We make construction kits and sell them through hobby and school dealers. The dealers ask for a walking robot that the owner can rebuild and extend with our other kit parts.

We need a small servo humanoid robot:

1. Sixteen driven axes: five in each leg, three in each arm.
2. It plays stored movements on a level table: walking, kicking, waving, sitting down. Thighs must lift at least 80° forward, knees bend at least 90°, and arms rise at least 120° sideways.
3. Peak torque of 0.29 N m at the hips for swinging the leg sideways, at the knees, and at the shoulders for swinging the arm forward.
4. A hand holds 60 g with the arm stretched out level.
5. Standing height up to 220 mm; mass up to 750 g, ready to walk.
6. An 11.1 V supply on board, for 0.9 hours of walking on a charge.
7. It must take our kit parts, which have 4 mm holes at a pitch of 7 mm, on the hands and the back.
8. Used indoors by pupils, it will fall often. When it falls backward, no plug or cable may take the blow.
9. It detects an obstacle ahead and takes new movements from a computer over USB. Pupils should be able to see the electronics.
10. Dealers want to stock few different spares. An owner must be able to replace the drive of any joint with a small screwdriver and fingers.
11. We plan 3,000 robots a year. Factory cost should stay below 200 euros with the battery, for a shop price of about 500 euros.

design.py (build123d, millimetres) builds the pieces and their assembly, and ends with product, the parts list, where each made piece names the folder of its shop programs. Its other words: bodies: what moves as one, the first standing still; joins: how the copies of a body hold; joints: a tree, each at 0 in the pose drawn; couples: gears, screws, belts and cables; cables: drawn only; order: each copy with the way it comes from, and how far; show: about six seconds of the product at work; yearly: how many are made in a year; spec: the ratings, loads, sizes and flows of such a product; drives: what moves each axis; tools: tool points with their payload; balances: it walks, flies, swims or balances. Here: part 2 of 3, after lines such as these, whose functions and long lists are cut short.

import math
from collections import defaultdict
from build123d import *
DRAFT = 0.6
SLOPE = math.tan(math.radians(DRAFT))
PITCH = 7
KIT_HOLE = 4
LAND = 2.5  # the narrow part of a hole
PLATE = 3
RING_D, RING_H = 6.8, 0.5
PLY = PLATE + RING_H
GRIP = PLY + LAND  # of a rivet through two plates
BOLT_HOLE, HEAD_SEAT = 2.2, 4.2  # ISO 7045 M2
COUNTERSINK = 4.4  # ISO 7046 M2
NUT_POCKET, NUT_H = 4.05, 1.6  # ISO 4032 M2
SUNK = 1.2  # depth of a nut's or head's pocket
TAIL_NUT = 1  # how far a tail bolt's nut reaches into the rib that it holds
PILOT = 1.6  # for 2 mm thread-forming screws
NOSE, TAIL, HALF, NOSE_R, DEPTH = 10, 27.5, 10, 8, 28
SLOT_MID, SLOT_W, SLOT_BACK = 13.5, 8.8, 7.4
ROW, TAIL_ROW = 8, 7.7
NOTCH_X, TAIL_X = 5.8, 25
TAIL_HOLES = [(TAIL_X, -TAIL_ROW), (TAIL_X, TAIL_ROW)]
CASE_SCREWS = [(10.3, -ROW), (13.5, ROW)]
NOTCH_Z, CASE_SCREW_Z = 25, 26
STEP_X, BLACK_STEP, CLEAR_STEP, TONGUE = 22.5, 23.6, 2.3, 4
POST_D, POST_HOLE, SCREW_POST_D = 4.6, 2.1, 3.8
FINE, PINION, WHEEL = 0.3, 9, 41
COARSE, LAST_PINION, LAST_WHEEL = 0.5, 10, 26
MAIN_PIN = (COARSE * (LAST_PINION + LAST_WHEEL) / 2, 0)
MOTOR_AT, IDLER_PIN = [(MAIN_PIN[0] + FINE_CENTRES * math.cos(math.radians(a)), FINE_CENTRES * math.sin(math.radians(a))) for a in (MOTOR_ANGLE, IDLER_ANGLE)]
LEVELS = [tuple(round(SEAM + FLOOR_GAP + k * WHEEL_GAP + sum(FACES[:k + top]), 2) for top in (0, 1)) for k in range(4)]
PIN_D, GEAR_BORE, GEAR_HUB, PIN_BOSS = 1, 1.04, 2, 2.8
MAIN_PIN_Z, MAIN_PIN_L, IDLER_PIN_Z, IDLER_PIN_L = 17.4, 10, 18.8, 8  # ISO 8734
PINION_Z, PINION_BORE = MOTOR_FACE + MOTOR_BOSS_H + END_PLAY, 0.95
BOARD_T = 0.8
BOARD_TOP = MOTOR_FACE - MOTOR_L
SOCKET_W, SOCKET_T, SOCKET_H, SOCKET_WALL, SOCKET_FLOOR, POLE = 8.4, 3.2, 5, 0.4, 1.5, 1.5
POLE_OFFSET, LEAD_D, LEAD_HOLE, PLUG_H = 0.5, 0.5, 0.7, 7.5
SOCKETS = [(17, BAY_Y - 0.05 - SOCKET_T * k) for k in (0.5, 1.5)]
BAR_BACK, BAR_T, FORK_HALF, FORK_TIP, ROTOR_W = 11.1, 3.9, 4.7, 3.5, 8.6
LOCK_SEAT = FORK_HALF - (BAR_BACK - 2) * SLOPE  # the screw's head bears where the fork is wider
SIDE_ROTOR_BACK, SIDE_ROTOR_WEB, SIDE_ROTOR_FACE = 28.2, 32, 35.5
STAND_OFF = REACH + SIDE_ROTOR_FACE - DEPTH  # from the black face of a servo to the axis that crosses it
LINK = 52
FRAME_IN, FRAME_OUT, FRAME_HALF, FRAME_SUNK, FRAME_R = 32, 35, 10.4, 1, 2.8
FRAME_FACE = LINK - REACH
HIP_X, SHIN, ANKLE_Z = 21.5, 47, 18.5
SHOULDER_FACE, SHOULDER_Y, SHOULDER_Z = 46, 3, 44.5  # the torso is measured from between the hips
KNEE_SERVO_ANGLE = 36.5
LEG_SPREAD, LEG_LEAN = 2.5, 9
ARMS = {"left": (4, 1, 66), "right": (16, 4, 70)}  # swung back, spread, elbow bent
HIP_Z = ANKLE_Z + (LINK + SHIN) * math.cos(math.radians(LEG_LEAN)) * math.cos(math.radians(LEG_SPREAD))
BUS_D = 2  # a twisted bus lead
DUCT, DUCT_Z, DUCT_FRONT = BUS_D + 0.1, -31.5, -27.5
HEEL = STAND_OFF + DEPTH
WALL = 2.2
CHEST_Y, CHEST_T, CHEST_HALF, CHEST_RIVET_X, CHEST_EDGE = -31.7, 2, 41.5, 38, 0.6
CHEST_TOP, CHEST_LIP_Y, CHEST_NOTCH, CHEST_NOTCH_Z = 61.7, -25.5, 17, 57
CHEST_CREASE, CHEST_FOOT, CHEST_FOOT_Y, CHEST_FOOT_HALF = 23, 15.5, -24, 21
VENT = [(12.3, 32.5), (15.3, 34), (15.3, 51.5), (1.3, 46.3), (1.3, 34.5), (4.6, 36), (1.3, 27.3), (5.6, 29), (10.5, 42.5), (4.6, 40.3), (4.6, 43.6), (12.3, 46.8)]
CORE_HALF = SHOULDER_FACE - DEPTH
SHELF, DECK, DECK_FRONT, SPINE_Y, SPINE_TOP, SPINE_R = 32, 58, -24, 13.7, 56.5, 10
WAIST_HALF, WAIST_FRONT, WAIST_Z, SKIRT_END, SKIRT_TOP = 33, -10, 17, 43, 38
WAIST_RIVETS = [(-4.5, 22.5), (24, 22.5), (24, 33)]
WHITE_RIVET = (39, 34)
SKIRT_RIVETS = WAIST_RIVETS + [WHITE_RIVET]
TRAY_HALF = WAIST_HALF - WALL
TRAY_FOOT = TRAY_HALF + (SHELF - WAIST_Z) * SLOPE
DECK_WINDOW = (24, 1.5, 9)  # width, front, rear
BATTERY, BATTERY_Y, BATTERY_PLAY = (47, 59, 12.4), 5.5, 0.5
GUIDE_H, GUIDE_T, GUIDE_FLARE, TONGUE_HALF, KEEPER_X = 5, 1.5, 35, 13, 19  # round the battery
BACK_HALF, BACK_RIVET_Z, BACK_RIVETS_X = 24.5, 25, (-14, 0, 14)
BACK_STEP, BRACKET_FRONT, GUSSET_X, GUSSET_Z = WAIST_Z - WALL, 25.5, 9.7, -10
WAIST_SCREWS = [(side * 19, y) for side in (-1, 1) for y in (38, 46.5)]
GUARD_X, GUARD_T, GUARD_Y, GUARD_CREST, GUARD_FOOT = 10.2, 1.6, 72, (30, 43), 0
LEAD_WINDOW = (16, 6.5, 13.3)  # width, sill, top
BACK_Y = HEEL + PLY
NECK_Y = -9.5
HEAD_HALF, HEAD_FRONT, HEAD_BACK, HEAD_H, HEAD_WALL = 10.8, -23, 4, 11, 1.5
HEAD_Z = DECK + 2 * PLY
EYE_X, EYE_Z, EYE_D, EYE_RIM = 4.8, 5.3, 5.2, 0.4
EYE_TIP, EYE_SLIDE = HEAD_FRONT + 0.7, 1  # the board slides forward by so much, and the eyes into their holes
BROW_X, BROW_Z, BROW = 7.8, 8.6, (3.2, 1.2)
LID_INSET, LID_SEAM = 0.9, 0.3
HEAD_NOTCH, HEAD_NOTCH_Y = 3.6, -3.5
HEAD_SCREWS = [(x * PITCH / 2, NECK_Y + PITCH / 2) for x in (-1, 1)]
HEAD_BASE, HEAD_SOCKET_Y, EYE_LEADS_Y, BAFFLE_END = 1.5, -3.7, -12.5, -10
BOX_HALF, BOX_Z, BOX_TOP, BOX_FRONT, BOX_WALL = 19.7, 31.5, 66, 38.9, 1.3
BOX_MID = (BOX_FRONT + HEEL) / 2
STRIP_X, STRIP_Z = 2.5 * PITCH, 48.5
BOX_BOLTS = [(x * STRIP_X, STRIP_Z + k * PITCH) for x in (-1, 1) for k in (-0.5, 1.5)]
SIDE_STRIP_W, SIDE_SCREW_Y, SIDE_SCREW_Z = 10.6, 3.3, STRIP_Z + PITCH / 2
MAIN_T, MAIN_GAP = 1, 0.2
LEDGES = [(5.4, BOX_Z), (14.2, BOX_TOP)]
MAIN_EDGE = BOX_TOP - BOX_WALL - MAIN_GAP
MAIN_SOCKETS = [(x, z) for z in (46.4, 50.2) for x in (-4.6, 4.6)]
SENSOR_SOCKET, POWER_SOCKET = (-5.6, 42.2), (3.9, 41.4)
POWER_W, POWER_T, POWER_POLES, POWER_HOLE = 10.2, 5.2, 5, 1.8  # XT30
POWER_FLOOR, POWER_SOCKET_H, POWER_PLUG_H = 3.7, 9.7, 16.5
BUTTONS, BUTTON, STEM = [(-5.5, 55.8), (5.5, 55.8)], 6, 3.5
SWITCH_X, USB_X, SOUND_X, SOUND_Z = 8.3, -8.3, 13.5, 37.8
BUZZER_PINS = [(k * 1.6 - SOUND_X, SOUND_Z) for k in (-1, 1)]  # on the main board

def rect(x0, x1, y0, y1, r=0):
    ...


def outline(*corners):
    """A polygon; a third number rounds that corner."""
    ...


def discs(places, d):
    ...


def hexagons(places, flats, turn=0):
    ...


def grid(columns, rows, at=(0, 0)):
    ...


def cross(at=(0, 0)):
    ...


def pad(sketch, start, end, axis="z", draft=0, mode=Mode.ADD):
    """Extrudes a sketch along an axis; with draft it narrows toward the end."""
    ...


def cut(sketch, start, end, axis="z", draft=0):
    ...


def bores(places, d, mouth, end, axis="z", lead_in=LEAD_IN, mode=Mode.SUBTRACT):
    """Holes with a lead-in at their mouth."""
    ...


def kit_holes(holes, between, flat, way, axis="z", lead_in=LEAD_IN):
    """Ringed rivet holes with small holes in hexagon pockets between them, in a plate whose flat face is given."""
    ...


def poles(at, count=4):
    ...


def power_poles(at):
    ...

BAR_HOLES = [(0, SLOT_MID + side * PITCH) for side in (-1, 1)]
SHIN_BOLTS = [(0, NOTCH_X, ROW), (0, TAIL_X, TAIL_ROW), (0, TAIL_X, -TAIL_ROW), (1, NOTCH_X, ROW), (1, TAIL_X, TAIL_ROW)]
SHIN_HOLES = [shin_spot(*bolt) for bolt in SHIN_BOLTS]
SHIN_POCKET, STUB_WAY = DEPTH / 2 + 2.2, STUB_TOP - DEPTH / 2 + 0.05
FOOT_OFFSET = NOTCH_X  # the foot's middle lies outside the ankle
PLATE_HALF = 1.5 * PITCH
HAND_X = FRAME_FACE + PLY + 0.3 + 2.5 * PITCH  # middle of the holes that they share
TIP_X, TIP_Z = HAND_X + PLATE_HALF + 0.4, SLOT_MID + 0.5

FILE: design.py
def make_hand_angle():
    with BuildPart() as angle:
        pad(outline((HAND_X - PLATE_HALF, -PLATE_HALF, 3), (TIP_X + PLATE, -PLATE_HALF), (TIP_X + PLATE, PLATE_HALF), (HAND_X - PLATE_HALF, PLATE_HALF, 3)), DEPTH, DEPTH + PLATE)
        pad(outline((-PLATE_HALF, TIP_Z - PLATE_HALF, 3), (PLATE_HALF, TIP_Z - PLATE_HALF, 3), (PLATE_HALF, DEPTH), (-PLATE_HALF, DEPTH)), TIP_X, TIP_X + PLATE, "x")
        kit_holes(grid(3, 3, (HAND_X, 0)), grid(2, 2, (HAND_X, 0)), DEPTH, 1)
        kit_holes(grid(3, 3, (0, TIP_Z)), grid(2, 3, (0, TIP_Z + PITCH / 2)), TIP_X, 1, "x", 0)  # one slide forms these from outside: no lead-in
    return angle.part


# Torso

SHOULDER_TAIL_HOLES = [(SHOULDER_Y - TAIL_X, SHOULDER_Z + row) for _, row in TAIL_HOLES]
SHOULDER_HOLES = SHOULDER_TAIL_HOLES + [(SHOULDER_Y - NOTCH_X, SHOULDER_Z - ROW)]
CHEST_RIVETS = [(side * CHEST_RIVET_X, SHOULDER_Z) for side in (-1, 1)]
WING_Y, WING_BACK = CHEST_Y + CHEST_T, CHEST_Y + GRIP
TUNNEL_HALF = CORE_HALF - WALL + 0.2
NUT_SEAT = TUNNEL_HALF + 0.8
TRAP_FACE = NUT_SEAT - NUT_H - 1.3
BAY_HALF, BAY_FRONT, BAY_REAR = BATTERY[0] / 2 + BATTERY_PLAY, *(BATTERY_Y + k * (BATTERY[1] / 2 + BATTERY_PLAY) for k in (-1, 1))


def shoulder_pocket():
    """The room of a shoulder servo, seen along its axis."""
    return rect(WING_BACK + (CHEST_RIVET_X - CORE_HALF) * SLOPE, SPINE_Y, SHELF + WALL, DECK + 5, 0.5)


def lamp_window():
    """Lets out the light of a shoulder servo's lamp"""
    return rect(SHOULDER_Y - 2, SHOULDER_Y + 6, SHOULDER_Z - 7, SHOULDER_Z + 7, 1.5)


def chest_rooms():
    """What is open from below, with its height: the tunnel, its mouth and the window behind the neck."""
    width, front, rear = DECK_WINDOW
    return [(rect(-TUNNEL_HALF, TUNNEL_HALF, CHEST_Y, SPINE_Y, 0.5), DECK - WALL), (rect(-NUT_SEAT - 0.4, NUT_SEAT + 0.4, CHEST_Y - 1, DECK_FRONT), DECK),
            (rect(-width / 2, width / 2, front, rear, 1), DECK)]


def nut_traps(holes, turn):
    """T-slots that guide the shoulders' nuts by their flats and stop them on the bolts' axes; unturned they open to the front"""
    with BuildPart() as traps:
        for flats, inner in ((NUT_POCKET, NUT_SEAT - NUT_H - 0.1), (BOLT_HOLE, TRAP_FACE - 0.5)):
            corner, half = flats / math.sqrt(3), flats / 2
            slot = outline((corner, 0), (corner / 2, half), (-corner / 2, half), (-9, half + 0.1), (-9, -half - 0.1), (-corner / 2, -half), (corner / 2, -half))
            for hole in holes:
                for side in (-1, 1):
                    pad(Pos(*hole) * Rot(0, 0, turn) * slot, side * inner, side * NUT_SEAT, "x")
    return traps.part


def battery_guide(side):
    """Flares to the width of the waist, and leads the battery in"""
    mouth = TRAY_HALF - WALL - 0.1
    throat = WAIST_FRONT + (mouth - BAY_HALF) / math.tan(math.radians(GUIDE_FLARE))
    corners = [(mouth, WAIST_FRONT), (BAY_HALF, throat), (BAY_HALF, SPINE_Y), (BAY_HALF + GUIDE_T, SPINE_Y), (BAY_HALF + GUIDE_T, throat + 0.5), (mouth, WAIST_FRONT + 2.6)]
    return outline(*[(side * x, y) for x, y in corners])


def make_chest_frame():
    with BuildPart() as frame:
        pad(rect(-WAIST_HALF, WAIST_HALF, WING_Y + PLY - 1, SPINE_Y + WALL + 0.3), SHELF, DECK, draft=DRAFT)
        for side in (-1, 1):
            cut(outline((side * CORE_HALF, SPINE_TOP), (side * (WAIST_HALF + 0.1), SPINE_TOP, SPINE_R), (side * (WAIST_HALF + 0.1), SHELF + 5), (side * 50, SHELF + 5), (side * 50, DECK + 1), (side * CORE_HALF, DECK + 1)), -40, 30, "y")
            cut(rect(side * CORE_HALF, side * 50, -40, 0), SHOULDER_Z, DECK + 1)
            with BuildPart():  # the wing that takes the chest cover
                pad(rect(side * (CORE_HALF - WALL), side * CHEST_HALF, WING_Y - 1, WING_BACK + 1), SHELF, SHOULDER_Z + HALF, draft=DRAFT)
                cut(rect(-50, 50, WING_Y - 2, WING_Y), SHELF, DECK)
            pad(rect(side * TRAY_HALF, side * WAIST_HALF, WAIST_FRONT, SKIRT_END), SHELF, WAIST_Z, draft=DRAFT)
            pad(rect(side * TRAY_HALF, side * WAIST_HALF, SPINE_Y + 1, SKIRT_END), SHELF, SKIRT_TOP, draft=DRAFT)
            cut(shoulder_pocket(), side * CORE_HALF, side * 50, "x", -DRAFT)
            pad(rect(WING_Y + 1, SHOULDER_Y - STEP_X - 0.2, SHELF + 1, SHOULDER_Z + HALF), side * CORE_HALF, side * (CORE_HALF + CLEAR_STEP), "x")
            cut(rect(side * (CORE_HALF + 6), side * 50, WING_BACK + 1.5, WAIST_FRONT, 1), SHELF, SHELF + WALL + 0.1)  # way for the shoulder's leads
            pad(battery_guide(side), SHELF, SHELF - GUIDE_H, draft=DRAFT)
        for room, top in chest_rooms():
            cut(room, SHELF, top, draft=DRAFT)
        for side in (-1, 1):
            for y, _ in SHOULDER_HOLES[1:]:
                pad(rect(side * TRAP_FACE, side * NUT_SEAT, max(y - 3.4, DECK_FRONT + 0.1), y + 3.4, 0.5), DECK - WALL, SHELF, draft=DRAFT)  # ribs for the nuts
        add(nut_traps(SHOULDER_TAIL_HOLES, 0), mode=Mode.SUBTRACT)
        add(nut_traps(SHOULDER_HOLES[2:], 90), mode=Mode.SUBTRACT)
        cut(discs(HEAD_SCREWS, BOLT_HOLE), SHELF, DECK)
        for side in (-1, 1):
            cut(discs(SHOULDER_HOLES, BOLT_HOLE), side * NUT_SEAT, side * (CORE_HALF + CLEAR_STEP), "x")
            cut(lamp_window(), side * (TUNNEL_HALF - 1), side * CORE_HALF, "x")
            bores(SKIRT_RIVETS, KIT_HOLE, side * WAIST_HALF, side * (TRAY_HALF - 1), "x")
        bores(CHEST_RIVETS, KIT_HOLE, WING_Y, WING_BACK + 1, "y")
    return frame.part


def chest_section(inside=False):
    """The chest cover's outer or inner face, seen from the side."""
    t, lean = CHEST_T * inside, math.atan2(CHEST_FOOT_Y - CHEST_Y, CHEST_CREASE - CHEST_FOOT)
    crease = CHEST_CREASE + t * math.tan(lean / 2)
    return outline((-15, CHEST_TOP - t + 0.3), (CHEST_Y + t, CHEST_TOP - t, 3.6 - t), (CHEST_Y + t, crease, 4 - t), (-15, crease + (CHEST_Y + t + 15) / math.tan(lean)))


def make_chest_cover():
    with BuildPart() as cover:
        pad(chest_section(), -50, 50, "x")
        skin = cover.part.shell()
        with BuildPart(mode=Mode.SUBTRACT):
            pad(chest_section(True), -50, 50, "x")
            for side in (-1, 1):
                cut(rect(side * KEEPER_X - 0.6, side * KEEPER_X + 0.6, CHEST_CREASE - 2, SHELF - 2), CHEST_Y, BAY_FRONT, "y", DRAFT)  # keep the battery in
        with BuildSketch(mode=Mode.PRIVATE) as front:
            with BuildLine():
                Polyline((0, CHEST_NOTCH_Z), (CHEST_NOTCH, CHEST_NOTCH_Z), (CHEST_NOTCH, CHEST_TOP + 2), (CHEST_HALF, CHEST_TOP + 2), (CHEST_HALF, CHEST_CREASE + 1.5))
                corner = JernArc((CHEST_HALF, CHEST_CREASE + 1.5), (0, -1), 5, -68)
                ThreePointArc(corner @ 1, (30, CHEST_FOOT + 1.8), (CHEST_FOOT_HALF, CHEST_FOOT))
                Line((CHEST_FOOT_HALF, CHEST_FOOT), (0, CHEST_FOOT))
                mirror(about=Plane.YZ)
            make_face()
        pad(front.sketch, -20, -34, "y", 1, Mode.INTERSECT)
        cut(rect(-50, 50, CHEST_LIP_Y, 0), SHOULDER_Z, CHEST_TOP + 2)
        fillet([edge for edge in cover.edges().filter_by(Axis.X, reverse=True) if skin.distance_to(edge @ 0.5) < 0.001], CHEST_EDGE)
        for side in (-1, 1):
            cut(outline(*[(side * x, z, 0.3) for x, z in VENT]), CHEST_Y, WING_Y, "y")
        bores(CHEST_RIVETS, KIT_HOLE, CHEST_Y, WING_Y, "y")
    return cover.part


def tray_outline(inset=0):
    x, rear, back = TRAY_FOOT - inset, BACK_Y - inset, BACK_HALF - inset / 2
    return outline((-x, WAIST_FRONT - 3 * inset), (x, WAIST_FRONT - 3 * inset), (x, SKIRT_END - inset / 4, 2), (back, rear, 1), (-back, rear, 1), (-x, SKIRT_END - inset / 4, 2))


TRAY_FLOOR = WAIST_Z + 2
BACK_RIVETS = [(x, BACK_RIVET_Z) for x in BACK_RIVETS_X]


def make_waist_tray():
    """The battery slides in from the front, up a ramp and against a cross wall. With the chest cover off, its front end is free to pinch"""
    boss, rear_boss = WAIST_HALF - GRIP - (SHELF - TRAY_FLOOR) * SLOPE, BACK_Y - LAND - (BACK_RIVET_Z - TRAY_FLOOR) * SLOPE
    with BuildPart() as tray:
        pad(tray_outline(), WAIST_Z, SKIRT_TOP, draft=DRAFT)
        with BuildPart(mode=Mode.SUBTRACT):
            pad(tray_outline(WALL), TRAY_FLOOR, SKIRT_TOP, draft=-DRAFT)
            for side in (-1, 1):
                for y, z in SKIRT_RIVETS:
                    cut(rect(side * boss, side * WAIST_HALF, y - RING_D / 2, y + RING_D / 2, 0.5), TRAY_FLOOR, z + RING_D / 2, draft=DRAFT)
            for x in BACK_RIVETS_X:
                cut(rect(x - RING_D / 2, x + RING_D / 2, rear_boss, BACK_Y, 0.5), TRAY_FLOOR, SKIRT_TOP, draft=DRAFT)
            cut(rect(-40, 40, BAY_REAR, BAY_REAR + GUIDE_T), TRAY_FLOOR, TRAY_FLOOR + GUIDE_H, draft=DRAFT)
            cut(discs(WAIST_SCREWS, 4.6), TRAY_FLOOR, TRAY_FLOOR + 3.5, draft=DRAFT)
            for x, y in WAIST_SCREWS[1::2]:
                cut(rect(x, math.copysign(40, x), y - 0.7, y + 0.7), TRAY_FLOOR, TRAY_FLOOR + 3.3, draft=DRAFT)  # ties each rear boss to the side wall
        cut(rect(-40, 40, WAIST_FRONT - 5, SPINE_Y + WALL + 1), SHELF, SKIRT_TOP + 1, draft=-DRAFT)
        cut(rect(-40, 40, SKIRT_END - 0.3, BACK_Y + 5), BOX_Z - 1, SKIRT_TOP + 1, draft=-DRAFT)
        for side in (-1, 1):
            cut(rect(side * TONGUE_HALF, side * (boss - 0.1), WAIST_FRONT - 5, HALF + 1, 2), WAIST_Z, TRAY_FLOOR)  # room for the thigh as it rolls out
        pad(outline((WAIST_FRONT - 3, WAIST_Z), (WAIST_FRONT + 1, WAIST_Z), (WAIST_FRONT + 1, TRAY_FLOOR), (WAIST_FRONT, TRAY_FLOOR), (WAIST_FRONT - 3, WAIST_Z + 0.6)), -TONGUE_HALF, TONGUE_HALF, "x")
        cut(discs(HEAD_SCREWS, 5), WAIST_Z, TRAY_FLOOR)  # lets a driver reach the head's screws
        cut(rect(-6, 6, BAY_REAR + 3, BAY_REAR + 13, 2), WAIST_Z, TRAY_FLOOR)  # the battery's and the head's leads pass here
        cut(discs(WAIST_SCREWS, PILOT), WAIST_Z, SKIRT_TOP)
        for side in (-1, 1):
            bores(SKIRT_RIVETS, KIT_HOLE, side * TRAY_FOOT, side * (boss - 0.5), "x")
        bores(BACK_RIVETS, KIT_HOLE, BACK_Y, rear_boss - 0.5, "y")
    return tray.part


HIP_TAIL_HOLES = [(side * HIP_X + row, -TAIL_X) for side in (-1, 1) for _, row in TAIL_HOLES]
HIP_HOLES = HIP_TAIL_HOLES + [(side * (HIP_X - ROW), -NOTCH_X) for side in (-1, 1)]
STRIP_RIVETS = [(side * STRIP_X + k * PITCH / 2, STRIP_Z - 2 * PITCH) for side in (-1, 1) for k in (-1, 1)]
PLATE_BOLTS, TOP_BOLTS = BOX_BOLTS[::2], BOX_BOLTS[1::2]  # the controller's lower bolts go through the back plate too
LUG_Z = PLATE_BOLTS[0][1]


def below_step():
    return rect(-50, 50, -50, BACK_STEP)


def hip_pocket(side):
    return rect(side * (HIP_X - 4.6), side * (HIP_X + 4.6), -TAIL + 0.6, -STEP_X - 1.4, 0.5)


def bracket(side):
    """A shelf under the waist tray, on a gusset between the hip servos and a rib over one"""
    with BuildPart() as part:
        for x0, x1, low in ((GUSSET_X - WALL / 2, BACK_HALF - 0.1, BACK_STEP), (GUSSET_X - WALL / 2, GUSSET_X + WALL / 2, GUSSET_Z - 1), (BACK_HALF - WALL - 0.1, BACK_HALF - 0.1, HALF + 0.5)):
            pad(rect(side * x0, side * x1, low, WAIST_Z + 1), HEEL, BRACKET_FRONT, "y", DRAFT)
        pad(outline((HEEL, WAIST_Z), (BRACKET_FRONT, WAIST_Z), (BRACKET_FRONT, BACK_STEP - 2), (HEEL, GUSSET_Z)), 0, side * 50, "x", mode=Mode.INTERSECT)
    return part.part


def guard(side):
    """A rib beside the plugs stiffens a lug of the back plate. Falling backward, the robot lands on the two and on its heels, and no plug or lead touches the floor"""
    root, (low, high) = BACK_Y + WALL, GUARD_CREST
    with BuildPart() as rib:
        pad(rect(side * GUARD_X - GUARD_T / 2, side * GUARD_X + GUARD_T / 2, GUARD_FOOT - 1, LUG_Z + 1), root, GUARD_Y + 1, "y", DRAFT)
        pad(outline((root, GUARD_FOOT), (GUARD_Y, low, 10), (GUARD_Y, high, 4), (root, LUG_Z - 0.3)), 0, side * 50, "x", mode=Mode.INTERSECT)
    return rib.part


def back_outline():
    """Two lugs reach up behind the controller's strips, and leave the plugs free between them."""
    half, top, gap = HIP_X + HALF + 1.3, STRIP_Z - 2 * PITCH + 4, GUARD_X - GUARD_T / 2 - 0.1
    lug, lug_top = STRIP_X + RING_D / 2 + 0.1, LUG_Z + RING_D / 2 + 0.1
    corners = [(half, -TAIL - 1, 2), (half, 3, 6), (BACK_HALF, BACK_STEP), (BACK_HALF, top, 2), (lug, top, 1), (lug, lug_top, 3.4), (gap + 5, lug_top, 2), (gap + 1.5, LUG_Z), (gap, LUG_Z), (gap, BOX_Z, 2)]
    return outline(*corners, *[(-x, *rest) for x, *rest in corners[::-1]])


def make_back_plate():
    """Carries the hip roll servos below, the waist tray on two brackets and the controller above"""
    rear, (width, sill, lintel) = BACK_Y + WALL, LEAD_WINDOW
    with BuildPart() as plate:
        pad(back_outline(), rear, HEEL, "y", DRAFT)
        cut(below_step(), HEEL + WALL, rear, "y", -DRAFT)
        cut(rect(-50, 50, WAIST_Z, 50), BACK_Y, HEEL, "y")
        pad(discs(STRIP_RIVETS + BACK_RIVETS + PLATE_BOLTS, RING_D), rear, BACK_Y + PLY, "y")
        for side in (-1, 1):
            add(bracket(side))
            pad(rect(side * GUARD_X - 0.9, side * GUARD_X + 0.9, 1 - TAIL, BACK_STEP + 1), HEEL + WALL, rear, "y", DRAFT)  # carries the gusset's moment down to the bolts
            add(guard(side))
            pad(rect(side * (HIP_X - HALF - 0.8), side * (HIP_X + HALF + 0.8), -TAIL - 0.7, -STEP_X - 0.2, 0.5), HEEL, HEEL - CLEAR_STEP, "y", DRAFT)
            cut(hip_pocket(side), HEEL + WALL, HEEL - TAIL_NUT, "y", DRAFT)
            cut(rect(side * (HIP_X - 4), side * (HIP_X + 6), -19, 5, 3), HEEL, HEEL + WALL, "y")
        cut(rect(-width / 2, width / 2, sill, lintel, 2), HEEL, HEEL + WALL, "y")
        cut(discs(HIP_HOLES, BOLT_HOLE), HEEL - CLEAR_STEP, HEEL + WALL, "y")
        cut(hexagons(HIP_HOLES, NUT_POCKET, 30), HEEL + WALL - SUNK, HEEL + WALL, "y")
        cut(hexagons(HIP_TAIL_HOLES, NUT_POCKET, 30), HEEL - TAIL_NUT, HEEL + WALL, "y", -DRAFT)
        cut(discs(WAIST_SCREWS, BOLT_HOLE), BACK_STEP - 1, WAIST_Z)
        bores(STRIP_RIVETS + BACK_RIVETS, KIT_HOLE, BACK_Y + PLY, BACK_Y, "y")
        cut(discs(PLATE_BOLTS, BOLT_HOLE), BACK_Y, BACK_Y + PLY, "y")
        cut(hexagons(PLATE_BOLTS, NUT_POCKET), rear, BACK_Y + PLY, "y")
    return plate.part


def make_battery():
    with BuildPart() as battery:
        Box(*BATTERY, align=(Align.CENTER, Align.CENTER, Align.MIN))
        fillet(battery.edges(), 1)
    return battery.part


def kit_plate(columns, rows):
    with BuildPart() as plate:
        pad(rect(-columns * PITCH / 2, columns * PITCH / 2, -rows * PITCH / 2, rows * PITCH / 2, 3.2), 0, PLATE)
        kit_holes(grid(columns, rows), grid(columns - 1, rows - 1), 0, 1)
    return plate.part


def make_neck_plate():
    return kit_plate(3, 3)


def make_wide_strip():
    """One small hole is countersunk: at the rear it takes a controller bolt flush, and on the front strips, which stand upside down, it stays free."""
    with BuildPart() as strip:
        add(kit_plate(2, 5))
        cut(discs([(0, 1.5 * PITCH)], COUNTERSINK), 0, (COUNTERSINK - BOLT_HOLE) / 2, draft=45)
    return strip.part


SIDE_SCREWS = [(side * SIDE_SCREW_Y, SIDE_SCREW_Z - STRIP_Z) for side in (-1, 1)]


def make_narrow_strip():
    with BuildPart() as strip:
        pad(rect(-SIDE_STRIP_W / 2, SIDE_STRIP_W / 2, -2.5 * PITCH, 2.5 * PITCH, 3.2), 0, PLATE)
        kit_holes(grid(1, 5), [], 0, 1)
        cut(discs(SIDE_SCREWS, BOLT_HOLE), 0, PLY)
        for x, y in SIDE_SCREWS:
            cut(rect(x - math.copysign(2, x), 3 * x, y - 2, y + 2, 1.9), PLATE - 0.5, PLY)
    return strip.part


# Head: measured from the top of the neck

def head_outline(inset=0):
    return rect(inset - HEAD_HALF, HEAD_HALF - inset, HEAD_FRONT + inset, HEAD_BACK - inset, 0.6)


EYES = [(side * EYE_X, EYE_Z) for side in (-1, 1)]
EYE_LEADS = [(side * EYE_X + k * 1.27, EYE_LEADS_Y) for side in (-1, 1) for k in (-1, 1)]
HEAD_POLES = poles((0, HEAD_SOCKET_Y), 3)


def head_notch():
    return rect(-HEAD_NOTCH, HEAD_NOTCH, HEAD_NOTCH_Y, HEAD_BACK + 2, 0.4)


def brows():
    return [rect(side * BROW_X - BROW[0] / 2, side * BROW_X + BROW[0] / 2, BROW_Z - BROW[1] / 2, BROW_Z + BROW[1] / 2, 0.3) for side in (-1, 1)]


def make_head_shell():
    with BuildPart() as shell:
        pad(head_outline(), 0, HEAD_H, draft=DRAFT)
        chamfer(shell.edges().group_by(Axis.Z)[-1], 0.4)
        cut(head_outline(HEAD_WALL), 0, HEAD_H - HEAD_WALL, draft=DRAFT)
        pad(discs(HEAD_SCREWS, 4.2), HEAD_H - HEAD_WALL, HEAD_BASE + BOARD_T, draft=DRAFT)
        pad(rect(-0.6, 0.6, HEAD_FRONT + 1, BAFFLE_END), HEAD_H - HEAD_WALL, HEAD_BASE + BOARD_T, draft=DRAFT)  # keeps the lamp's light off the receiver
        with BuildPart(mode=Mode.SUBTRACT):
            pad(head_outline(LID_INSET), HEAD_H - LID_SEAM, HEAD_H)
            cut(head_outline(LID_INSET + LID_SEAM), HEAD_H - LID_SEAM, HEAD_H)
        for brow in brows():
            cut(brow, HEAD_FRONT, HEAD_FRONT + 0.8, "y")
        cut(discs(HEAD_SCREWS, PILOT), 0, HEAD_H - HEAD_WALL)
        cut(head_notch(), HEAD_BASE + BOARD_T, HEAD_H, draft=-DRAFT)
        bores(EYES, EYE_D, HEAD_FRONT, HEAD_FRONT + HEAD_WALL + 1, "y", EYE_RIM)
    return shell.part


def make_head_base():
    with BuildPart() as base:
        pad(head_outline(HEAD_WALL + 0.1), 0, HEAD_BASE)
        cut(head_outline(HEAD_WALL + 1.3), 1, HEAD_BASE)  # room for the leads
        pad(discs(HEAD_SCREWS, 4.4), 1, HEAD_BASE)
        cut(discs(HEAD_SCREWS, BOLT_HOLE), 0, HEAD_BASE)
    return base.part


def make_sensor_board():
    inset = HEAD_WALL + 0.2
    with BuildPart() as board:
        pad(rect(inset - HEAD_HALF, HEAD_HALF - inset, HEAD_FRONT + inset, HEAD_BACK - inset - EYE_SLIDE, 0.6), 0, BOARD_T)
        cut(discs(HEAD_SCREWS, BOLT_HOLE), 0, BOARD_T)
        cut(discs(EYE_LEADS + HEAD_POLES, LEAD_HOLE), 0, BOARD_T)
    return board.part


def make_eye():
    """A 5 mm infrared lamp or phototransistor that looks along -y, its leads bent down."""
    tip = EYE_TIP
    with BuildPart() as eye:
        pad(discs([(0, EYE_Z)], 5), tip, tip + 7.6, "y")
        fillet(eye.edges().sort_by(Axis.Y)[0], 2.4)
        pad(discs([(0, EYE_Z)], 5.8), tip + 7.6, tip + 8.6, "y")
        for x in (-1.27, 1.27):
            pad(rect(x - 0.2, x + 0.2, tip + 8.6, EYE_LEADS_Y + 0.2), EYE_Z - 0.2, EYE_Z + 0.2)
            pad(rect(x - 0.2, x + 0.2, EYE_LEADS_Y - 0.2, EYE_LEADS_Y + 0.2), HEAD_BASE - 0.4, EYE_Z)
    return eye.part


# Controller

def box_outline(inset=0):
    return rect(inset - BOX_HALF, BOX_HALF - inset, BOX_Z + inset, BOX_TOP - inset, max(2 - inset, 0.6))


def box_posts(grow=0):
    """One post on each side takes the lower bolt, one the side screw, one the upper bolt."""
    low, high = BOX_BOLTS[0][1], BOX_BOLTS[1][1]
    return [rect(side * (STRIP_X - 2 - grow), side * (BOX_HALF + 3), z - 2 - grow, z + 2 + grow, 1) for side in (-1, 1) for z in (low, SIDE_SCREW_Z, high)]


def box_half(face, ledge):
    """Half of the controller's case; the board lies between the ledges of the two."""
    way = math.copysign(1, face - BOX_MID)
    with BuildPart() as half:
        pad(box_outline(), BOX_MID, face, "y", DRAFT)
        fillet(half.faces().sort_by(Axis.Y)[-(way > 0)].edges(), 0.6)
        with BuildPart(mode=Mode.SUBTRACT):
            pad(box_outline(BOX_WALL), BOX_MID, face - way * BOX_WALL, "y", DRAFT)
            for post in box_posts():
                cut(post, face, BOX_MID, "y", DRAFT)
            for side in (-1, 1):
                for x, z in LEDGES:
                    cut(rect(side * x - 0.6, side * x + 0.6, z - 2.8, z + 2.8), face, ledge, "y", DRAFT)
        cut(discs(BOX_BOLTS, POST_HOLE), face, BOX_MID, "y", -DRAFT)
        cut(discs([(BOX_MID + way * SIDE_SCREW_Y, SIDE_SCREW_Z)], PILOT), -BOX_HALF, BOX_HALF, "x")
    return half.part


def make_controller_front():
    return box_half(BOX_FRONT, BOX_MID - MAIN_T)


def box_openings():
    """Notches at the seam, with their depths: for USB and switch above, for buzzer and microphone below"""
    above = [(rect(x - width / 2, x + width / 2, BOX_TOP - 2, BOX_TOP + 1), depth) for x, width, depth in ((USB_X, 8.4, 2.9), (SWITCH_X, 4, 2))]
    return above + [(rect(side * (SOUND_X - 2), side * (SOUND_X + 2), BOX_Z - 1, BOX_Z + 2), 1.5) for side in (-1, 1)]


def make_controller_back():
    with BuildPart() as back:
        add(box_half(HEEL, BOX_MID))
        cut(rect(-9.4, 9.4, POWER_SOCKET[1] - POWER_T / 2 - 0.4, MAIN_SOCKETS[-1][1] + 2.2, 0.6), HEEL - 2 * BOX_WALL, HEEL, "y")
        cut(discs(BUTTONS, STEM + 0.6), HEEL - 2 * BOX_WALL, HEEL, "y")
        for opening, depth in box_openings():
            cut(opening, BOX_MID, BOX_MID + depth, "y")
    return back.part


def main_poles(at, count=4):
    return poles((-at[0], at[1]), count)


def make_main_board():
    """Its sockets face backward: its x runs against the torso's, its y is the torso's z."""
    with BuildPart() as board:
        pad(box_outline(BOX_WALL + MAIN_GAP), 0, MAIN_T)
        for side in (-1, 1):
            cut(rect(side * (STRIP_X - 2.3), side * (BOX_HALF + 3), BOX_BOLTS[0][1] - 2.3, BOX_TOP + 3, 1), 0, MAIN_T)
        cut(discs([hole for at in MAIN_SOCKETS for hole in main_poles(at)] + main_poles(SENSOR_SOCKET, 3), LEAD_HOLE), 0, MAIN_T)
        cut(discs(power_poles((-POWER_SOCKET[0], POWER_SOCKET[1])), POWER_HOLE), 0, MAIN_T)
        cut(discs(BUZZER_PINS, 1), 0, MAIN_T)
    return board.part


def make_button():
    with BuildPart() as button:
        pad(rect(-BUTTON / 2, BUTTON / 2, -BUTTON / 2, BUTTON / 2), 0, 3.5)
        pad(discs([(0, 0)], STEM), 3.5, 7.3)
    return button.part


def make_main_switch():
    with BuildPart() as switch:
        pad(rect(-3.35, 3.35, -2.8, 0), 0, 1.5)
        pad(rect(0.1, 1.4, 0, 2.8), 0.3, 1.4)
    return switch.part

def make_usb_socket():
    """USB micro-B receptacle."""
    with BuildPart() as usb:
        pad(outline((-2.9, 0), (2.9, 0), (3.75, 0.9), (3.75, 2.5, 0.5), (-3.75, 2.5, 0.5), (-3.75, 0.9)), -4, 1.2, "y")
        cut(outline((-2.7, 0.3), (2.7, 0.3), (3.45, 1.05), (3.45, 2.15), (-3.45, 2.15), (-3.45, 1.05)), -2.3, 1.2, "y")
        pad(rect(-2.5, 2.5, 1.3, 1.9), -2.3, 0.5, "y")
    return usb.part


# Standard parts

def make_screw(d, length, head, height):
    with BuildPart() as screw:
        revolve(Plane.XZ * outline((0, -length), (0.37 * d, -length), (d / 2, 0.13 * d - length), (d / 2, 0), (head / 2, 0), (head / 2, height, 0.55 * height), (0, height)), Axis.Z)
        for x, y in ((0.28 * head, 0.06 * head), (0.06 * head, 0.28 * head)):
            cut(rect(-x, x, -y, y), 0.35 * height, height)
    return screw.part


def make_flush_bolt(length):
    """M2 with a countersunk head, whose top lies at z = 0."""
    with BuildPart() as bolt:
        revolve(Plane.XZ * outline((0, -length), (0.74, -length), (1, 0.26 - length), (1, 1 - COUNTERSINK / 2), (1.9, 1.9 - COUNTERSINK / 2), (1.9, 0), (0, 0)), Axis.Z)
        for x, y in ((1.06, 0.23), (0.23, 1.06)):
            cut(rect(-x, x, -y, y), -0.7, 0)
    return bolt.part


def make_nut():
    with BuildPart() as nut:
        pad(hexagons([(0, 0)], 4), 0, NUT_H)
        cut(discs([(0, 0)], 2), 0, NUT_H)
    return nut.part


def make_gear_pin(length):
    with BuildPart() as pin:
        pad(discs([(0, 0)], PIN_D), 0, length)
        chamfer(pin.edges().filter_by(GeomType.CIRCLE), 0.1)
    return pin.part


# Where each copy stands, what it moves with, what holds it and when it goes in

PLACES, BODIES = defaultdict(list), {"torso": []}
JOINS, JOINTS, COUPLES, DRIVES, CABLES, TOOLS = [], [], [], [], [], []
X, Y, Z = Vector(1, 0, 0), Vector(0, 1, 0), Vector(0, 0, 1)
TORSO = Pos(0, 0, HIP_Z)
SERVOS = {}


def put(piece, at, body):
    PLACES[piece].append(at)
    name = f"{piece}-{len(PLACES[piece])}"
    BODIES.setdefault(body, []).append(name)
    return name


def spot(frame, *point):
    return [round(v, 4) for v in (frame * Pos(*point)).position]


def way(frame, direction):
    return [round(a - b, 6) for a, b in zip((frame * Pos(direction)).position, frame.position)]


def facing(point, z, x=None):
    return Plane(point, z_dir=z, x_dir=x if x is not None else (Y if abs(Vector(z).X) > 0.5 else X)).location


def step(copies, frame=None, direction=None, travel=0):
    copies = [copies] if isinstance(copies, str) else copies
    return {"put": copies, "from": way(frame, direction), "travel": travel} if frame else {"put": copies}


def path(copies, frame, *moves):
    return {"put": [copies] if isinstance(copies, str) else copies, "path": [way(frame, move) for move in moves]}


def group(name, steps, frame=None, direction=None, travel=0):
    return [{"group": name, "steps": steps}, step("@" + name, frame, direction, travel)]


def riveted(piece, frame, points, out, body, *holds):
    """Rivets whose heads bear at the points and face out, and whose barbs snap into the pieces named."""
    names = [put(piece, frame * facing(point, out), body) for point in points]
    JOINS.extend([name, held, "snap"] for name in names for held in holds)
    return names


def bolted(frame, holes, head, nut_top, body, bolt="Bolt", turn=0):
    """M2 nuts, and their bolts that come along a frame's -z."""
    nuts = [put("Nut", frame * Pos(*hole, nut_top - NUT_H) * Rot(0, 0, turn), body) for hole in holes]
    return nuts, [put(bolt, frame * Pos(*hole, head), body) for hole in holes]


def meshing(angle, at, count, other_at, other_count):
    """The angle of a gear that meshes with one that stands at the given angle."""
    line = math.degrees(math.atan2(other_at[1] - at[1], other_at[0] - at[0]))
    return line + 180 + 180 / other_count - (angle - line) * count / other_count


def servo(joint, frame, tail, black, case, output, parent, axis, limits, turn=0, plugs=2, after=None):
    """One servo with its joint. The middle of its slot lies at the frame's origin; its output stands at turn."""
    at = frame * facing(-SLOT_MID * black, black, tail)
    out = at * Rot(0, 0, turn)
    third = meshing(turn, (0, 0), LAST_WHEEL, MAIN_PIN, LAST_PINION)
    second = meshing(third, MAIN_PIN, WHEEL, IDLER_PIN, PINION)
    first = meshing(second, IDLER_PIN, WHEEL, MAIN_PIN, PINION)
    motor_turn = meshing(first, MAIN_PIN, WHEEL, MOTOR_AT, PINION)
    middle, clear, cover = (put(piece, at, case) for piece in ("Middle case", "Clear cover", "Gear cover"))
    motor, pot, bush = put("Motor", at * Pos(*MOTOR_AT), case), put("Potentiometer", at, case), put("Output bush", at, case)
    board = put("Servo board", at * Pos(0, 0, BOARD_TOP) * Rot(180, 0, 0), case)
    sockets = [put("Bus socket", at * Pos(*s, BOARD_TOP), case) for s in SOCKETS]
    leads = [put("Bus plug", at * Pos(*s, BOARD_TOP), case) for s in SOCKETS[-plugs:]]
    pins = [put("Main pin", at * Pos(*MAIN_PIN, MAIN_PIN_Z), case), put("Idler pin", at * Pos(*IDLER_PIN, IDLER_PIN_Z), case)]
    screws = [put("Case screw", at * Pos(*p, CASE_SCREW_Z), case) for p in CASE_SCREWS]
    shaft, wheel, wiper = (put(piece, out, output) for piece in ("Output shaft", "Output wheel", "Potentiometer rotor"))
    JOINS.extend([[part, board, "solder"] for part in (motor, pot, *sockets)] + [[shaft, wheel, "overmould"]])
    JOINS.extend([a, b, "press"] for a, b in zip(leads, sockets[-plugs:]))  # plugs hold by their contacts and a friction lock, and pull out by hand

    child = output if parent == case else case
    JOINTS.append({"name": joint, "type": "hinge", "on": parent, "moves": child, "at": spot(at, 0, 0, SLOT_MID), "axis": way(frame, axis), "range": list(limits)})
    if after:
        JOINTS[-1]["after"] = after
    sense = round(axis.dot(black)) * (1 if child == output else -1)
    driver, drive, gears = wheel, joint, []
    for name, piece, centre, z, angle, ratio in (("third gear", "Third gear", MAIN_PIN, 0, third, -sense * LAST_WHEEL / LAST_PINION), ("second gear", "Second gear", IDLER_PIN, 0, second, -WHEEL / PINION),
                                                 ("first gear", "First gear", MAIN_PIN, 0, first, -WHEEL / PINION), ("motor", "Motor pinion", MOTOR_AT, PINION_Z, motor_turn, -WHEEL / PINION)):
        body = f"{joint} {name}"
        gears.append(put(piece, at * Pos(*centre, z) * Rot(0, 0, angle), body))
        JOINTS.append({"name": body, "type": "hinge", "on": case, "moves": body, "at": spot(at, *centre, LEVELS[1][0]), "axis": way(at, Z)})
        COUPLES.append({"follows": body, "drive": drive, "ratio": ratio, "between": [gears[-1], driver]})
        driver, drive = gears[-1], body
    rotor = put("Motor rotor", at * Pos(*MOTOR_AT), drive)
    JOINS.append([gears[3], rotor, "press"])
    DRIVES.append({"joint": joint, "by": [motor, rotor], "rated": RATED, "peak": STALL, "speed": SPEED, "brake": False})

    steps = [step(middle),
             *group(joint + " motor unit", [step([motor, rotor]), step(gears[3], at, Z, 4)], at, -Z, 16),
             step(pins, at, Z, 4), *(step(g, at, Z, 10) for g in gears[2::-1]),
             *group(joint + " output", [step(wheel), step(shaft, at, Z, 26)], at, Z, 26),
             step(bush, at, Z, 6), step(cover, at, Z, 13),
             # The potentiometer goes onto the shaft's D in full view and centres the board, which is then soldered to the motor.
             *group(joint + " board", [step(board), step([pot, wiper], at, Z, 4), *(step(s, at, Z, 4) for s in sockets)], at, -Z, 8),
             step(clear, at, -Z, 20), step(screws, at, Z, 14),
             *(path(p, at, 3.7 * Z, -9 * Y) for p in leads)]  # leads are plugged in before the servo is mounted: shin cover and sole shut in three bays of the left leg
    SERVOS[joint] = {"at": at, "out": out, "case": case, "output": output, "steps": steps, "clear": clear}
    return SERVOS[joint]


def middle_rotor(unit, screw_side):
    """The rotor in a servo's slot, turned over where its screw comes from the other side."""
    rotor = put("Middle rotor", unit["out"] * Pos(0, 0, SLOT_MID * (1 - screw_side)) * Rot(90 * (1 - screw_side), 0, 0), unit["output"])
    screw = put("Rotor screw", unit["out"] * facing((0, screw_side * LOCK_SEAT, SLOT_MID), screw_side * Y, Z), unit["output"])
    unit["steps"] += [step(rotor, unit["out"], -X, 16), step(screw, unit["out"], screw_side * Y, 15)]
    unit["rotor"] = rotor


def double_rivets(unit, piece, other):
    """Their prongs close toward the spigot, so that a twist of the joint meets them edge on."""
    names = [put(piece, unit["out"] * facing((-BAR_BACK - BAR_T, *hole), -X, Z), unit["output"]) for hole in BAR_HOLES]
    JOINS.extend([name, held, "snap"] for name in names for held in (unit["rotor"], other))
    return names


def side_rotor(unit, marker, hole):
    """The rotor on a servo's hexagon, with the rivet that marks its zero."""
    at, body = unit["out"], unit["output"]
    rotor, screw = put("Side rotor", at, body), put("Rotor screw", at * Pos(0, 0, SIDE_ROTOR_WEB), body)
    mark = riveted(marker, at, [(*hole, SIDE_ROTOR_FACE)], Z, body, rotor)
    unit["rotor"] = rotor
    return [step(rotor, at, Z, 5), step(screw, at, Z, 12), step(mark, at, Z, 5)]


def joint_frame(unit, marker=None):
    at, body = unit["at"], unit["case"]
    frame = put("Joint frame", at, body)
    nuts, bolts = bolted(at, TAIL_HOLES, DEPTH - SUNK, FRAME_SUNK, body)
    unit["steps"] += [step(frame, at, X, 8), step(nuts, at, -Z, 4), step(bolts, at, Z, 32)]
    if marker:
        unit["steps"].append(step(riveted("Short rivet", at, [(FRAME_FACE, *marker)], X, body, frame), at, X, 5))
    unit["frame"] = frame


def tail_clip(unit, y):
    at = unit["at"] * Pos(TAIL_X, y, 0) * Rot(0, 0, 0 if y > 0 else 180)
    clip = put("Tail clip", at, unit["case"])
    JOINS.append([clip, unit["clear"], "snap"])
    unit["steps"].append(step(clip, at, Y, 6))


def mounted(unit, notch_side):
    """Three bolts hold a servo's clear face to a wall."""
    tail = bolted(unit["at"], TAIL_HOLES, BLACK_STEP, TAIL_NUT, unit["case"], "Short bolt")
    notch = bolted(unit["at"], [(NOTCH_X, notch_side * ROW)], NOTCH_Z, SUNK - WALL, unit["case"], "Bolt")
    return tail[0] + notch[0], tail[1] + notch[1]


MOTOR_STALL, MOTOR_RPM, EFFICIENCY = 0.0019, 15000, 0.63
RATIO = (WHEEL / PINION) ** 3 * LAST_WHEEL / LAST_PINION
STALL = round(MOTOR_STALL * RATIO * EFFICIENCY, 2)
RATED, SPEED = round(STALL / 3, 2), round(MOTOR_RPM * 6 / RATIO)  # the speed is without load
SIDES = (("left", 1), ("right", -1))

# The controller's limits, from the straight, hanging limb
SHOULDER_PITCH, SHOULDER_ROLL, ELBOW, KNEE = (-130, 130), (0, 150), (-90, 90), (0, 110)
HIP_ROLL = (-90, 90)  # with the thigh raised, as for sitting; standing, the other foot is in the way from 10 inward
HIP_PITCH = (-12, 135)  # backward the rotor's bar meets the servo's side; past 98 only a rolled hip clears the chest
ANKLE_PITCH = (-40, 47)  # between the shin cover just over the sole and on the ankle roll servo
ANKLE_ROLL = (-13, 13)  # 10 brings the weight over one foot. At 13 the upright shin stays 1 over the loaded sole, and is free from 35 of forward lean to 38 back
ARMS_UP = {f"{side} shoulder roll": 130 for side, _ in SIDES}  # out of the legs' way


def less(limits, drawn):
    return [limit - drawn for limit in limits]


BEHIND = STAND_OFF + DEPTH - SLOT_MID  # from a crossing of two axes to the slot of the servo that turns it

chest_frame, tray, back_plate = (put(piece, TORSO, "torso") for piece in ("Chest frame", "Waist tray", "Back plate"))
ORDER = [step(chest_frame)]

# Head
HEAD = TORSO * Pos(0, 0, HEAD_Z)
necks = [put("Neck plate", TORSO * Pos(0, NECK_Y, DECK + k * PLY) * Rot(180, 0, 0), "torso") for k in (1, 2)]  # rings down
head_base, head_shell = put("Head base", HEAD, "torso"), put("Head shell", HEAD, "torso")
sensor_board = put("Sensor board", HEAD * Pos(0, 0, HEAD_BASE), "torso")
eyes = [put(piece, HEAD * Pos(side * EYE_X, 0, 0), "torso") for piece, side in (("Infrared lamp", -1), ("Phototransistor", 1))]
HEAD_SOCKET = HEAD * facing((0, HEAD_SOCKET_Y, HEAD_BASE + BOARD_T + SOCKET_T / 2), Y)
head_socket, head_plug = put("Head socket", HEAD_SOCKET, "torso"), put("Sensor plug", HEAD_SOCKET, "torso")
head_screws = [put("Head screw", TORSO * facing((*p, DECK - WALL), -Z), "torso") for p in HEAD_SCREWS]
JOINS += [[part, sensor_board, "solder"] for part in (*eyes, head_socket)] + [[head_plug, head_socket, "press"]]  # a plug as on the servos
sensor_steps = [step(sensor_board), step(eyes, TORSO, Z, 4), step(head_socket, TORSO, Z, 4)]
head_steps = [step(head_shell), {"group": "sensor", "steps": sensor_steps}, path("@sensor", TORSO, EYE_SLIDE * Y, -12 * Z), step(head_base, TORSO, -Z, 5)]
ORDER += [*(step(neck, TORSO, Z, 5) for neck in necks), *group("head", head_steps, TORSO, Z, 5), step(head_screws, TORSO, -Z, 42), step(head_plug, TORSO, Y, 7)]

battery = put("Battery", TORSO * Pos(0, BATTERY_Y, TRAY_FLOOR), "torso")
back_rivets = riveted("Black rivet", TORSO, [(x, BACK_Y + PLY, z) for x, z in BACK_RIVETS], Y, "torso", tray)
waist_screws = [put("Strip screw", TORSO * facing((x, y, BACK_STEP + (HEEL - y - 2) * SLOPE), -Z), "torso") for x, y in WAIST_SCREWS]
waist_steps = [step(tray), step(back_plate, TORSO, Y, 32), step(back_rivets, TORSO, Y, 17), step(waist_screws, TORSO, -Z, 9)]
limb_steps, FRAMES = [], {"torso": TORSO}

for side, s in SIDES:
    # Arm
    back, spread, bend = ARMS[side]
    shoulder = TORSO * Pos(s * (SHOULDER_FACE + STAND_OFF), SHOULDER_Y, SHOULDER_Z)
    crossing = shoulder * Rot(back, 0, 0)
    upper_arm = crossing * Rot(0, -s * spread, 0)
    forearm = upper_arm * Pos(0, 0, -LINK) * Rot(-bend, 0, 0)
    cross_body, upper_body, fore_body = f"{side} shoulder", f"{side} upper arm", f"{side} forearm"
    pitch = servo(f"{side} shoulder pitch", shoulder * Pos(-s * BEHIND, 0, 0), -Y, s * X, "torso", cross_body, "torso", -X, less(SHOULDER_PITCH, -back), s * back)
    nuts, bolts = [], []
    for (y, z), head, turn in zip(SHOULDER_HOLES, (BLACK_STEP, BLACK_STEP, NOTCH_Z), (0, 0, 30)):
        nut, bolt = bolted(TORSO * facing((0, y, z), s * X), [(0, 0)], CORE_HALF + head, NUT_SEAT, "torso", turn=turn)
        nuts, bolts = nuts + nut, bolts + bolt
    ORDER += [step(nuts[:2], TORSO, -Y, 12), step(nuts[2], TORSO, -Z, 25), *group(f"{side} shoulder servo", pitch["steps"], TORSO, s * X, 32),
              step(bolts, TORSO, s * X, 34), *side_rotor(pitch, "Short rivet", (0, -s * PITCH))]
    roll = servo(f"{side} shoulder roll", upper_arm, -Z, -Y, upper_body, cross_body, cross_body, -s * Y, less(SHOULDER_ROLL, spread), s * (90 - spread))
    middle_rotor(roll, s)
    joint_frame(roll, (0, SLOT_MID + PITCH))
    elbow = servo(f"{side} elbow", forearm, -Z, s * X, fore_body, upper_body, upper_body, -X, less(ELBOW, bend), s * bend, 1)
    middle_rotor(elbow, s)
    joint_frame(elbow)
    at = elbow["at"]
    wrist, hand = put("Wrist angle", at, fore_body), put("Hand angle", at, fore_body)
    wrist_rivets = riveted("Rivet", at, [(FRAME_FACE + PLY, *p) for p in cross((0, SLOT_MID))], X, fore_body, wrist, elbow["frame"])
    hand_rivets = riveted("Rivet", at, [(HAND_X + i * PITCH, j * PITCH, DEPTH + PLY) for i in (-1, 1) for j in (-1, 1)], Z, fore_body, wrist)
    elbow["steps"] += [step(wrist, at, X, 5), step(wrist_rivets, at, X, 36), step(hand, at, X, 26), step(hand_rivets, at, Z, 9)]
    TOOLS.append({"on": hand, "at": spot(at, TIP_X, 0, TIP_Z), "payload_kg": 0.06})
    limb_steps += [step(double_rivets(roll, "Double rivet", pitch["rotor"]), TORSO, s * X, 6), *group(upper_body, roll["steps"], TORSO, s * X, 10),
                   step(double_rivets(elbow, "Black double rivet", roll["frame"]), upper_arm, -Z, 6), *group(fore_body, elbow["steps"], upper_arm, -Z, 10)]

    # Leg
    hip = TORSO * Pos(s * HIP_X, 0, 0)
    crossing = hip * Rot(0, -s * LEG_SPREAD, 0)
    thigh = crossing * Rot(-LEG_LEAN, 0, 0)
    shin = thigh * Pos(0, 0, -LINK)
    ankle = shin * Pos(0, 0, -SHIN) * Rot(LEG_LEAN, 0, 0)
    foot = ankle * Rot(0, s * LEG_SPREAD, 0)
    hip_body, thigh_body, shin_name, ankle_body, foot_body = (f"{side} {part}" for part in ("hip", "thigh", "shin", "ankle", "foot"))
    FRAMES.update({cross_body: shoulder, upper_body: upper_arm, fore_body: forearm, hip_body: crossing, thigh_body: thigh, shin_name: shin, ankle_body: ankle, foot_body: foot})
    hip_roll = servo(f"{side} hip roll", hip * Pos(0, BEHIND, 0), -Z, -Y, "torso", hip_body, "torso", -s * Y, less(HIP_ROLL, LEG_SPREAD), s * LEG_SPREAD,
                     after={**ARMS_UP, f"{side} hip pitch": 58})
    nuts, bolts = mounted(hip_roll, -s)
    waist_steps += [*group(f"{side} hip servo", hip_roll["steps"], TORSO, -Y, 70), step(nuts, TORSO, Y, 6), step(bolts, TORSO, -Y, 66), *side_rotor(hip_roll, "Grey short rivet", (-PITCH, 0))]
    hip_pitch = servo(f"{side} hip pitch", thigh, -Z, s * X, thigh_body, hip_body, hip_body, -X, less(HIP_PITCH, LEG_LEAN), -s * (90 - LEG_LEAN),
                      after={**ARMS_UP, f"{side} hip roll": HIP_ROLL[1] - LEG_SPREAD, f"{side} knee": 50})
    middle_rotor(hip_pitch, -s)
    joint_frame(hip_pitch, (-s * PITCH, SLOT_MID))
    lean = Vector(0, -math.sin(math.radians(KNEE_SERVO_ANGLE)), -math.cos(math.radians(KNEE_SERVO_ANGLE)))
    knee = servo(f"{side} knee", shin, lean, s * X, shin_name, thigh_body, thigh_body, X, KNEE, s * KNEE_SERVO_ANGLE, after={f"{side} hip pitch": 70, f"{side} ankle pitch": -40})
    ankle_pitch = servo(f"{side} ankle pitch", shin * Pos(0, 0, -SHIN), lean.rotate(Axis.X, -90), s * X, shin_name, ankle_body, shin_name, X, less(ANKLE_PITCH, LEG_LEAN), s * (KNEE_SERVO_ANGLE + LEG_LEAN), 1)
    middle_rotor(knee, s)
    middle_rotor(ankle_pitch, s)
    cover_at = shin * Pos(s * (DEPTH / 2 - SLOT_MID), 0, 0)
    shin_cover = put("Shin cover", cover_at, shin_name)
    side_on = cover_at * facing((0, 0, 0), s * X)
    for k, along, across in SHIN_BOLTS:
        if along == TAIL_X:
            tail_clip((knee, ankle_pitch)[k], s * across)
    nuts, bolts = bolted(side_on, [(y, s * z) for y, z in SHIN_HOLES], SHIN_POCKET, -SHIN_POCKET, shin_name, "Long bolt")
    shin_steps = [step(shin_cover), *group(f"{side} ankle pitch servo", ankle_pitch["steps"], shin, Y, 45), *group(f"{side} knee servo", knee["steps"], shin, Y, 45),
                  step(nuts, side_on, -Z, 5), step(bolts, side_on, Z, 38)]
    ankle_roll = servo(f"{side} ankle roll", foot * Pos(0, BEHIND, 0), s * X, -Y, foot_body, ankle_body, ankle_body, s * Y, less(ANKLE_ROLL, LEG_SPREAD), s * LEG_SPREAD)
    sole = put("Foot", foot * Pos(s * FOOT_OFFSET, 0, -ANKLE_Z), foot_body)
    nuts, bolts = mounted(ankle_roll, s)
    foot_steps = [step(sole), *group(f"{side} ankle roll servo", ankle_roll["steps"], foot, Z, 26), step(nuts, foot, Y, 6), step(bolts, foot, -Y, 34), *side_rotor(ankle_roll, "Grey short rivet", (0, s * PITCH))]
    limb_steps += [step(double_rivets(hip_pitch, "Black double rivet", hip_roll["rotor"]), TORSO, -Y, 6), *group(thigh_body, hip_pitch["steps"], TORSO, -Y, 50),
                   step(double_rivets(knee, "Black double rivet", hip_pitch["frame"]), thigh, -Z, 6), *group(shin_name, shin_steps, thigh, -Z, 10),
                   step(double_rivets(ankle_pitch, "Black double rivet", ankle_roll["rotor"]), foot, Y, 6), {"group": foot_body, "steps": foot_steps}, path("@" + foot_body, foot, 6 * Y, -30 * Z)]

skirt_steps = []
for _, s in SIDES:
    skirt = lambda points: [(s * (WAIST_HALF - abs(SHELF - z) * SLOPE), y, z) for y, z in points]
    rivets = [name for piece, points in (("Black rivet", WAIST_RIVETS), ("Rivet", [WHITE_RIVET])) for name in riveted(piece, TORSO, skirt(points), s * X, "torso", tray)]
    skirt_steps.append(step(rivets, TORSO, s * X, 9))

# Controller
box_front, box_back = put("Controller front", TORSO, "torso"), put("Controller back", TORSO, "torso")
MAIN = TORSO * facing((0, BOX_MID - MAIN_T, 0), Y, -X)
main_board = put("Main board", MAIN, "torso")
main_at = lambda x, z: MAIN * Pos(-x, z, MAIN_T)
main_ports = [("Bus", p) for p in MAIN_SOCKETS] + [("Sensor", SENSOR_SOCKET), ("Power", POWER_SOCKET)]
main_sockets, main_plugs = ([put(f"{kind} {half}", main_at(*p), "torso") for kind, p in main_ports] for half in ("socket", "plug"))
controls = [put("Button", main_at(*p), "torso") for p in BUTTONS] + [put("Main switch", main_at(SWITCH_X, MAIN_EDGE), "torso"), put("USB socket", main_at(USB_X, MAIN_EDGE), "torso")]
JOINS += [[part, main_board, "solder"] for part in main_sockets + controls] + [[a, b, "press"] for a, b in zip(main_plugs, main_sockets)]  # plugs as on the servos
front_strips, rear_strips = ([put("Wide strip", TORSO * facing((s * STRIP_X, y, STRIP_Z), toward), "torso") for _, s in SIDES] for y, toward in ((BOX_FRONT - PLY, Y), (BACK_Y, -Y)))
nuts, bolts = bolted(TORSO * facing((0, 0, 0), Y, -X), TOP_BOLTS, BACK_Y, BOX_FRONT - PLY, "torso", "Controller bolt")  # heads flush at the rear, for kit plates
plate_nuts, plate_bolts = bolted(TORSO * facing((0, 0, 0), -Y), PLATE_BOLTS, PLY - BOX_FRONT, -BACK_Y - WALL, "torso", "Short bolt")
controller_steps = [step(box_front), *group("main board", [step(main_board), step(main_sockets + controls, TORSO, Y, 4)], TORSO, Y, 8), step(box_back, TORSO, Y, 12),
                    step(front_strips, TORSO, -Y, 5), step(rear_strips, TORSO, Y, 5), step(bolts, TORSO, Y, 26), step(nuts, TORSO, -Y, 6)]
for _, s in SIDES:
    at = TORSO * facing((s * BOX_HALF, BOX_MID, STRIP_Z), s * X, s * Y)
    controller_steps += [step(put("Narrow strip", at, "torso"), at, Z, 8), step([put("Strip screw", at * Pos(*p, PLATE - 0.5), "torso") for p in SIDE_SCREWS], at, Z, 10)]
strip_rivets = [name for (_, s), strip in zip(SIDES, rear_strips) for name in riveted("Black rivet", TORSO, [(x, BACK_Y + PLY, z) for x, z in STRIP_RIVETS if x * s > 0], Y, "torso", strip)]
waist_steps += [*group("controller", controller_steps, TORSO, Z, 22), step(strip_rivets, TORSO, Y, 17), step(plate_nuts, TORSO, Y, 6), step(plate_bolts, TORSO, -Y, 28)]
ORDER += [*group("waist", waist_steps, TORSO, -Z, 52), *skirt_steps, step(main_plugs, TORSO, Y, 26), *limb_steps]

chest_cover = put("Chest cover", TORSO, "torso")
ORDER += [step(battery, TORSO, -Y, 70), step(chest_cover, TORSO, -Y, 12), step(riveted("Rivet", TORSO, [(x, CHEST_Y, z) for x, z in CHEST_RIVETS], -Y, "torso", chest_frame), TORSO, -Y, 9)]

# Electrics
#   11.1 V servo rail: battery (1000 mAh, 10 A), its XT30 plug, which fits no other socket, a 6 A fuse and the main switch's MOSFET on the main board,
#     then a resettable fuse for each of four bus leads of 4 x 26 AWG: 1.5 A for a leg's five servos (0.45 A walking, 1.75 A with all stalled),
#     1.1 A for an arm's three (1.05 A stalled). The main switch cuts all of them.
#     The XT30 plug stands between the back plate's guards and goes into a separate charger; the pack's own board balances its cells and reads its thermistor. USB carries data only.
#   3.3 V logic: a regulator on the main board (50 mA, 120 during a beep) and one on each servo board, from the servo rail.
#     A servo board takes 10 mA: its controller 5 at 8 MHz, bridge and lamp 2 each, potentiometer and thermistor 1.
#   Run time: walking takes 1 A, 0.4 for each leg's motors and 0.2 for all logic. The buzzer warns with a tenth of the charge left, after 0.9 h.
#   Each motor (0.35 A at stall): the H-bridge of its servo board (1.76 A), soldered to it. Each potentiometer: an analogue input there.
#     Two more inputs read a shunt under the bridge and a thermistor under the motor. The servo gives its rated torque (0.12 A) for good,
#     0.15 N m (0.18 A, a hip roll while the weight changes feet) for 30 s and its peak for 3 s; beyond these, or at 70 C, it lets go.
#   Buttons, microphone with its amplifier, buzzer and the handset's receiver stand on the main board. There is no brake and no fan.

def port(joint, outer):
    """A lead leaves a servo's inner or outer plug, and bends toward the mouth of the bay."""
    unit, (x, y) = SERVOS[joint], SOCKETS[outer]
    top = BOARD_TOP + PLUG_H
    return [[unit["case"], spot(unit["at"], x, y, top), way(unit["at"], Z)], [unit["case"], spot(unit["at"], x + (0.2 if outer else -0.3), y - 1.4, top + 4)]]


def on(body, *points):
    return [[body, spot(FRAMES[body], *p)] for p in points]


def main_port(at, height=PLUG_H):
    return [["torso", spot(TORSO, at[0], BOX_MID + height, at[1]), [0, 1, 0]]]


def in_duct(side):
    """From front to back, between a shin cover's outer wall and the ankle servo's black face."""
    return [(side * (DEPTH - SLOT_MID + DUCT / 2), y, DUCT_Z) for y in (-22, -18, -7)]


def lead(start, between, end, d=BUS_D):
    back = [[*p[:2], [-v for v in p[2]]] if len(p) > 2 else p for p in end[::-1]]
    CABLES.append({"d": d, "finish": "black rubber", "through": start + between + back})


BATTERY_LEAD = [["torso", spot(TORSO, 3, BATTERY_Y + BATTERY[1] / 2, 27), [0, 1, 0]]]
HEAD_LEAD = [["torso", spot(HEAD_SOCKET, 0, 0, PLUG_H), [0, 1, 0]]]
LEFT_LEG, RIGHT_LEG, LEFT_ARM, RIGHT_ARM = MAIN_SOCKETS[1], MAIN_SOCKETS[0], MAIN_SOCKETS[3], MAIN_SOCKETS[2]
lead(BATTERY_LEAD, on("torso", (3, 41.5, 21.5), (3, 45.5, 12.5), (3, 53, 8.5), (3, 62, 13.5), (3.5, 66.5, 24), (4, 68.5, 34), (4, 66, 40)), main_port(POWER_SOCKET, POWER_PLUG_H), 2.4)
lead(HEAD_LEAD, on("torso", (0, 11.5, 65.5), (0, 20, 57.5), (-1, 30, 44), (-2, 36, 30.5), (-3, 40, 18.5), (-4, 45, 11.5), (-4.5, 53, 9), (-5, 60.5, 13.5), (-5.5, 63.5, 23.5), (-5.5, 61, 34.5), (-5.5, 57.5, 40)),
     main_port(SENSOR_SOCKET), 1.6)
lead(main_port(LEFT_ARM), on("torso", (7.5, 58.5, 50.5), (17, 61, 50), (26.5, 55, 49.5), (29, 42, 51), (28.5, 27, 54.5), (30, 12.5, 58.5), (28.5, 1, 64.5), (35, -10, 60.5)), port("left shoulder pitch", 0))
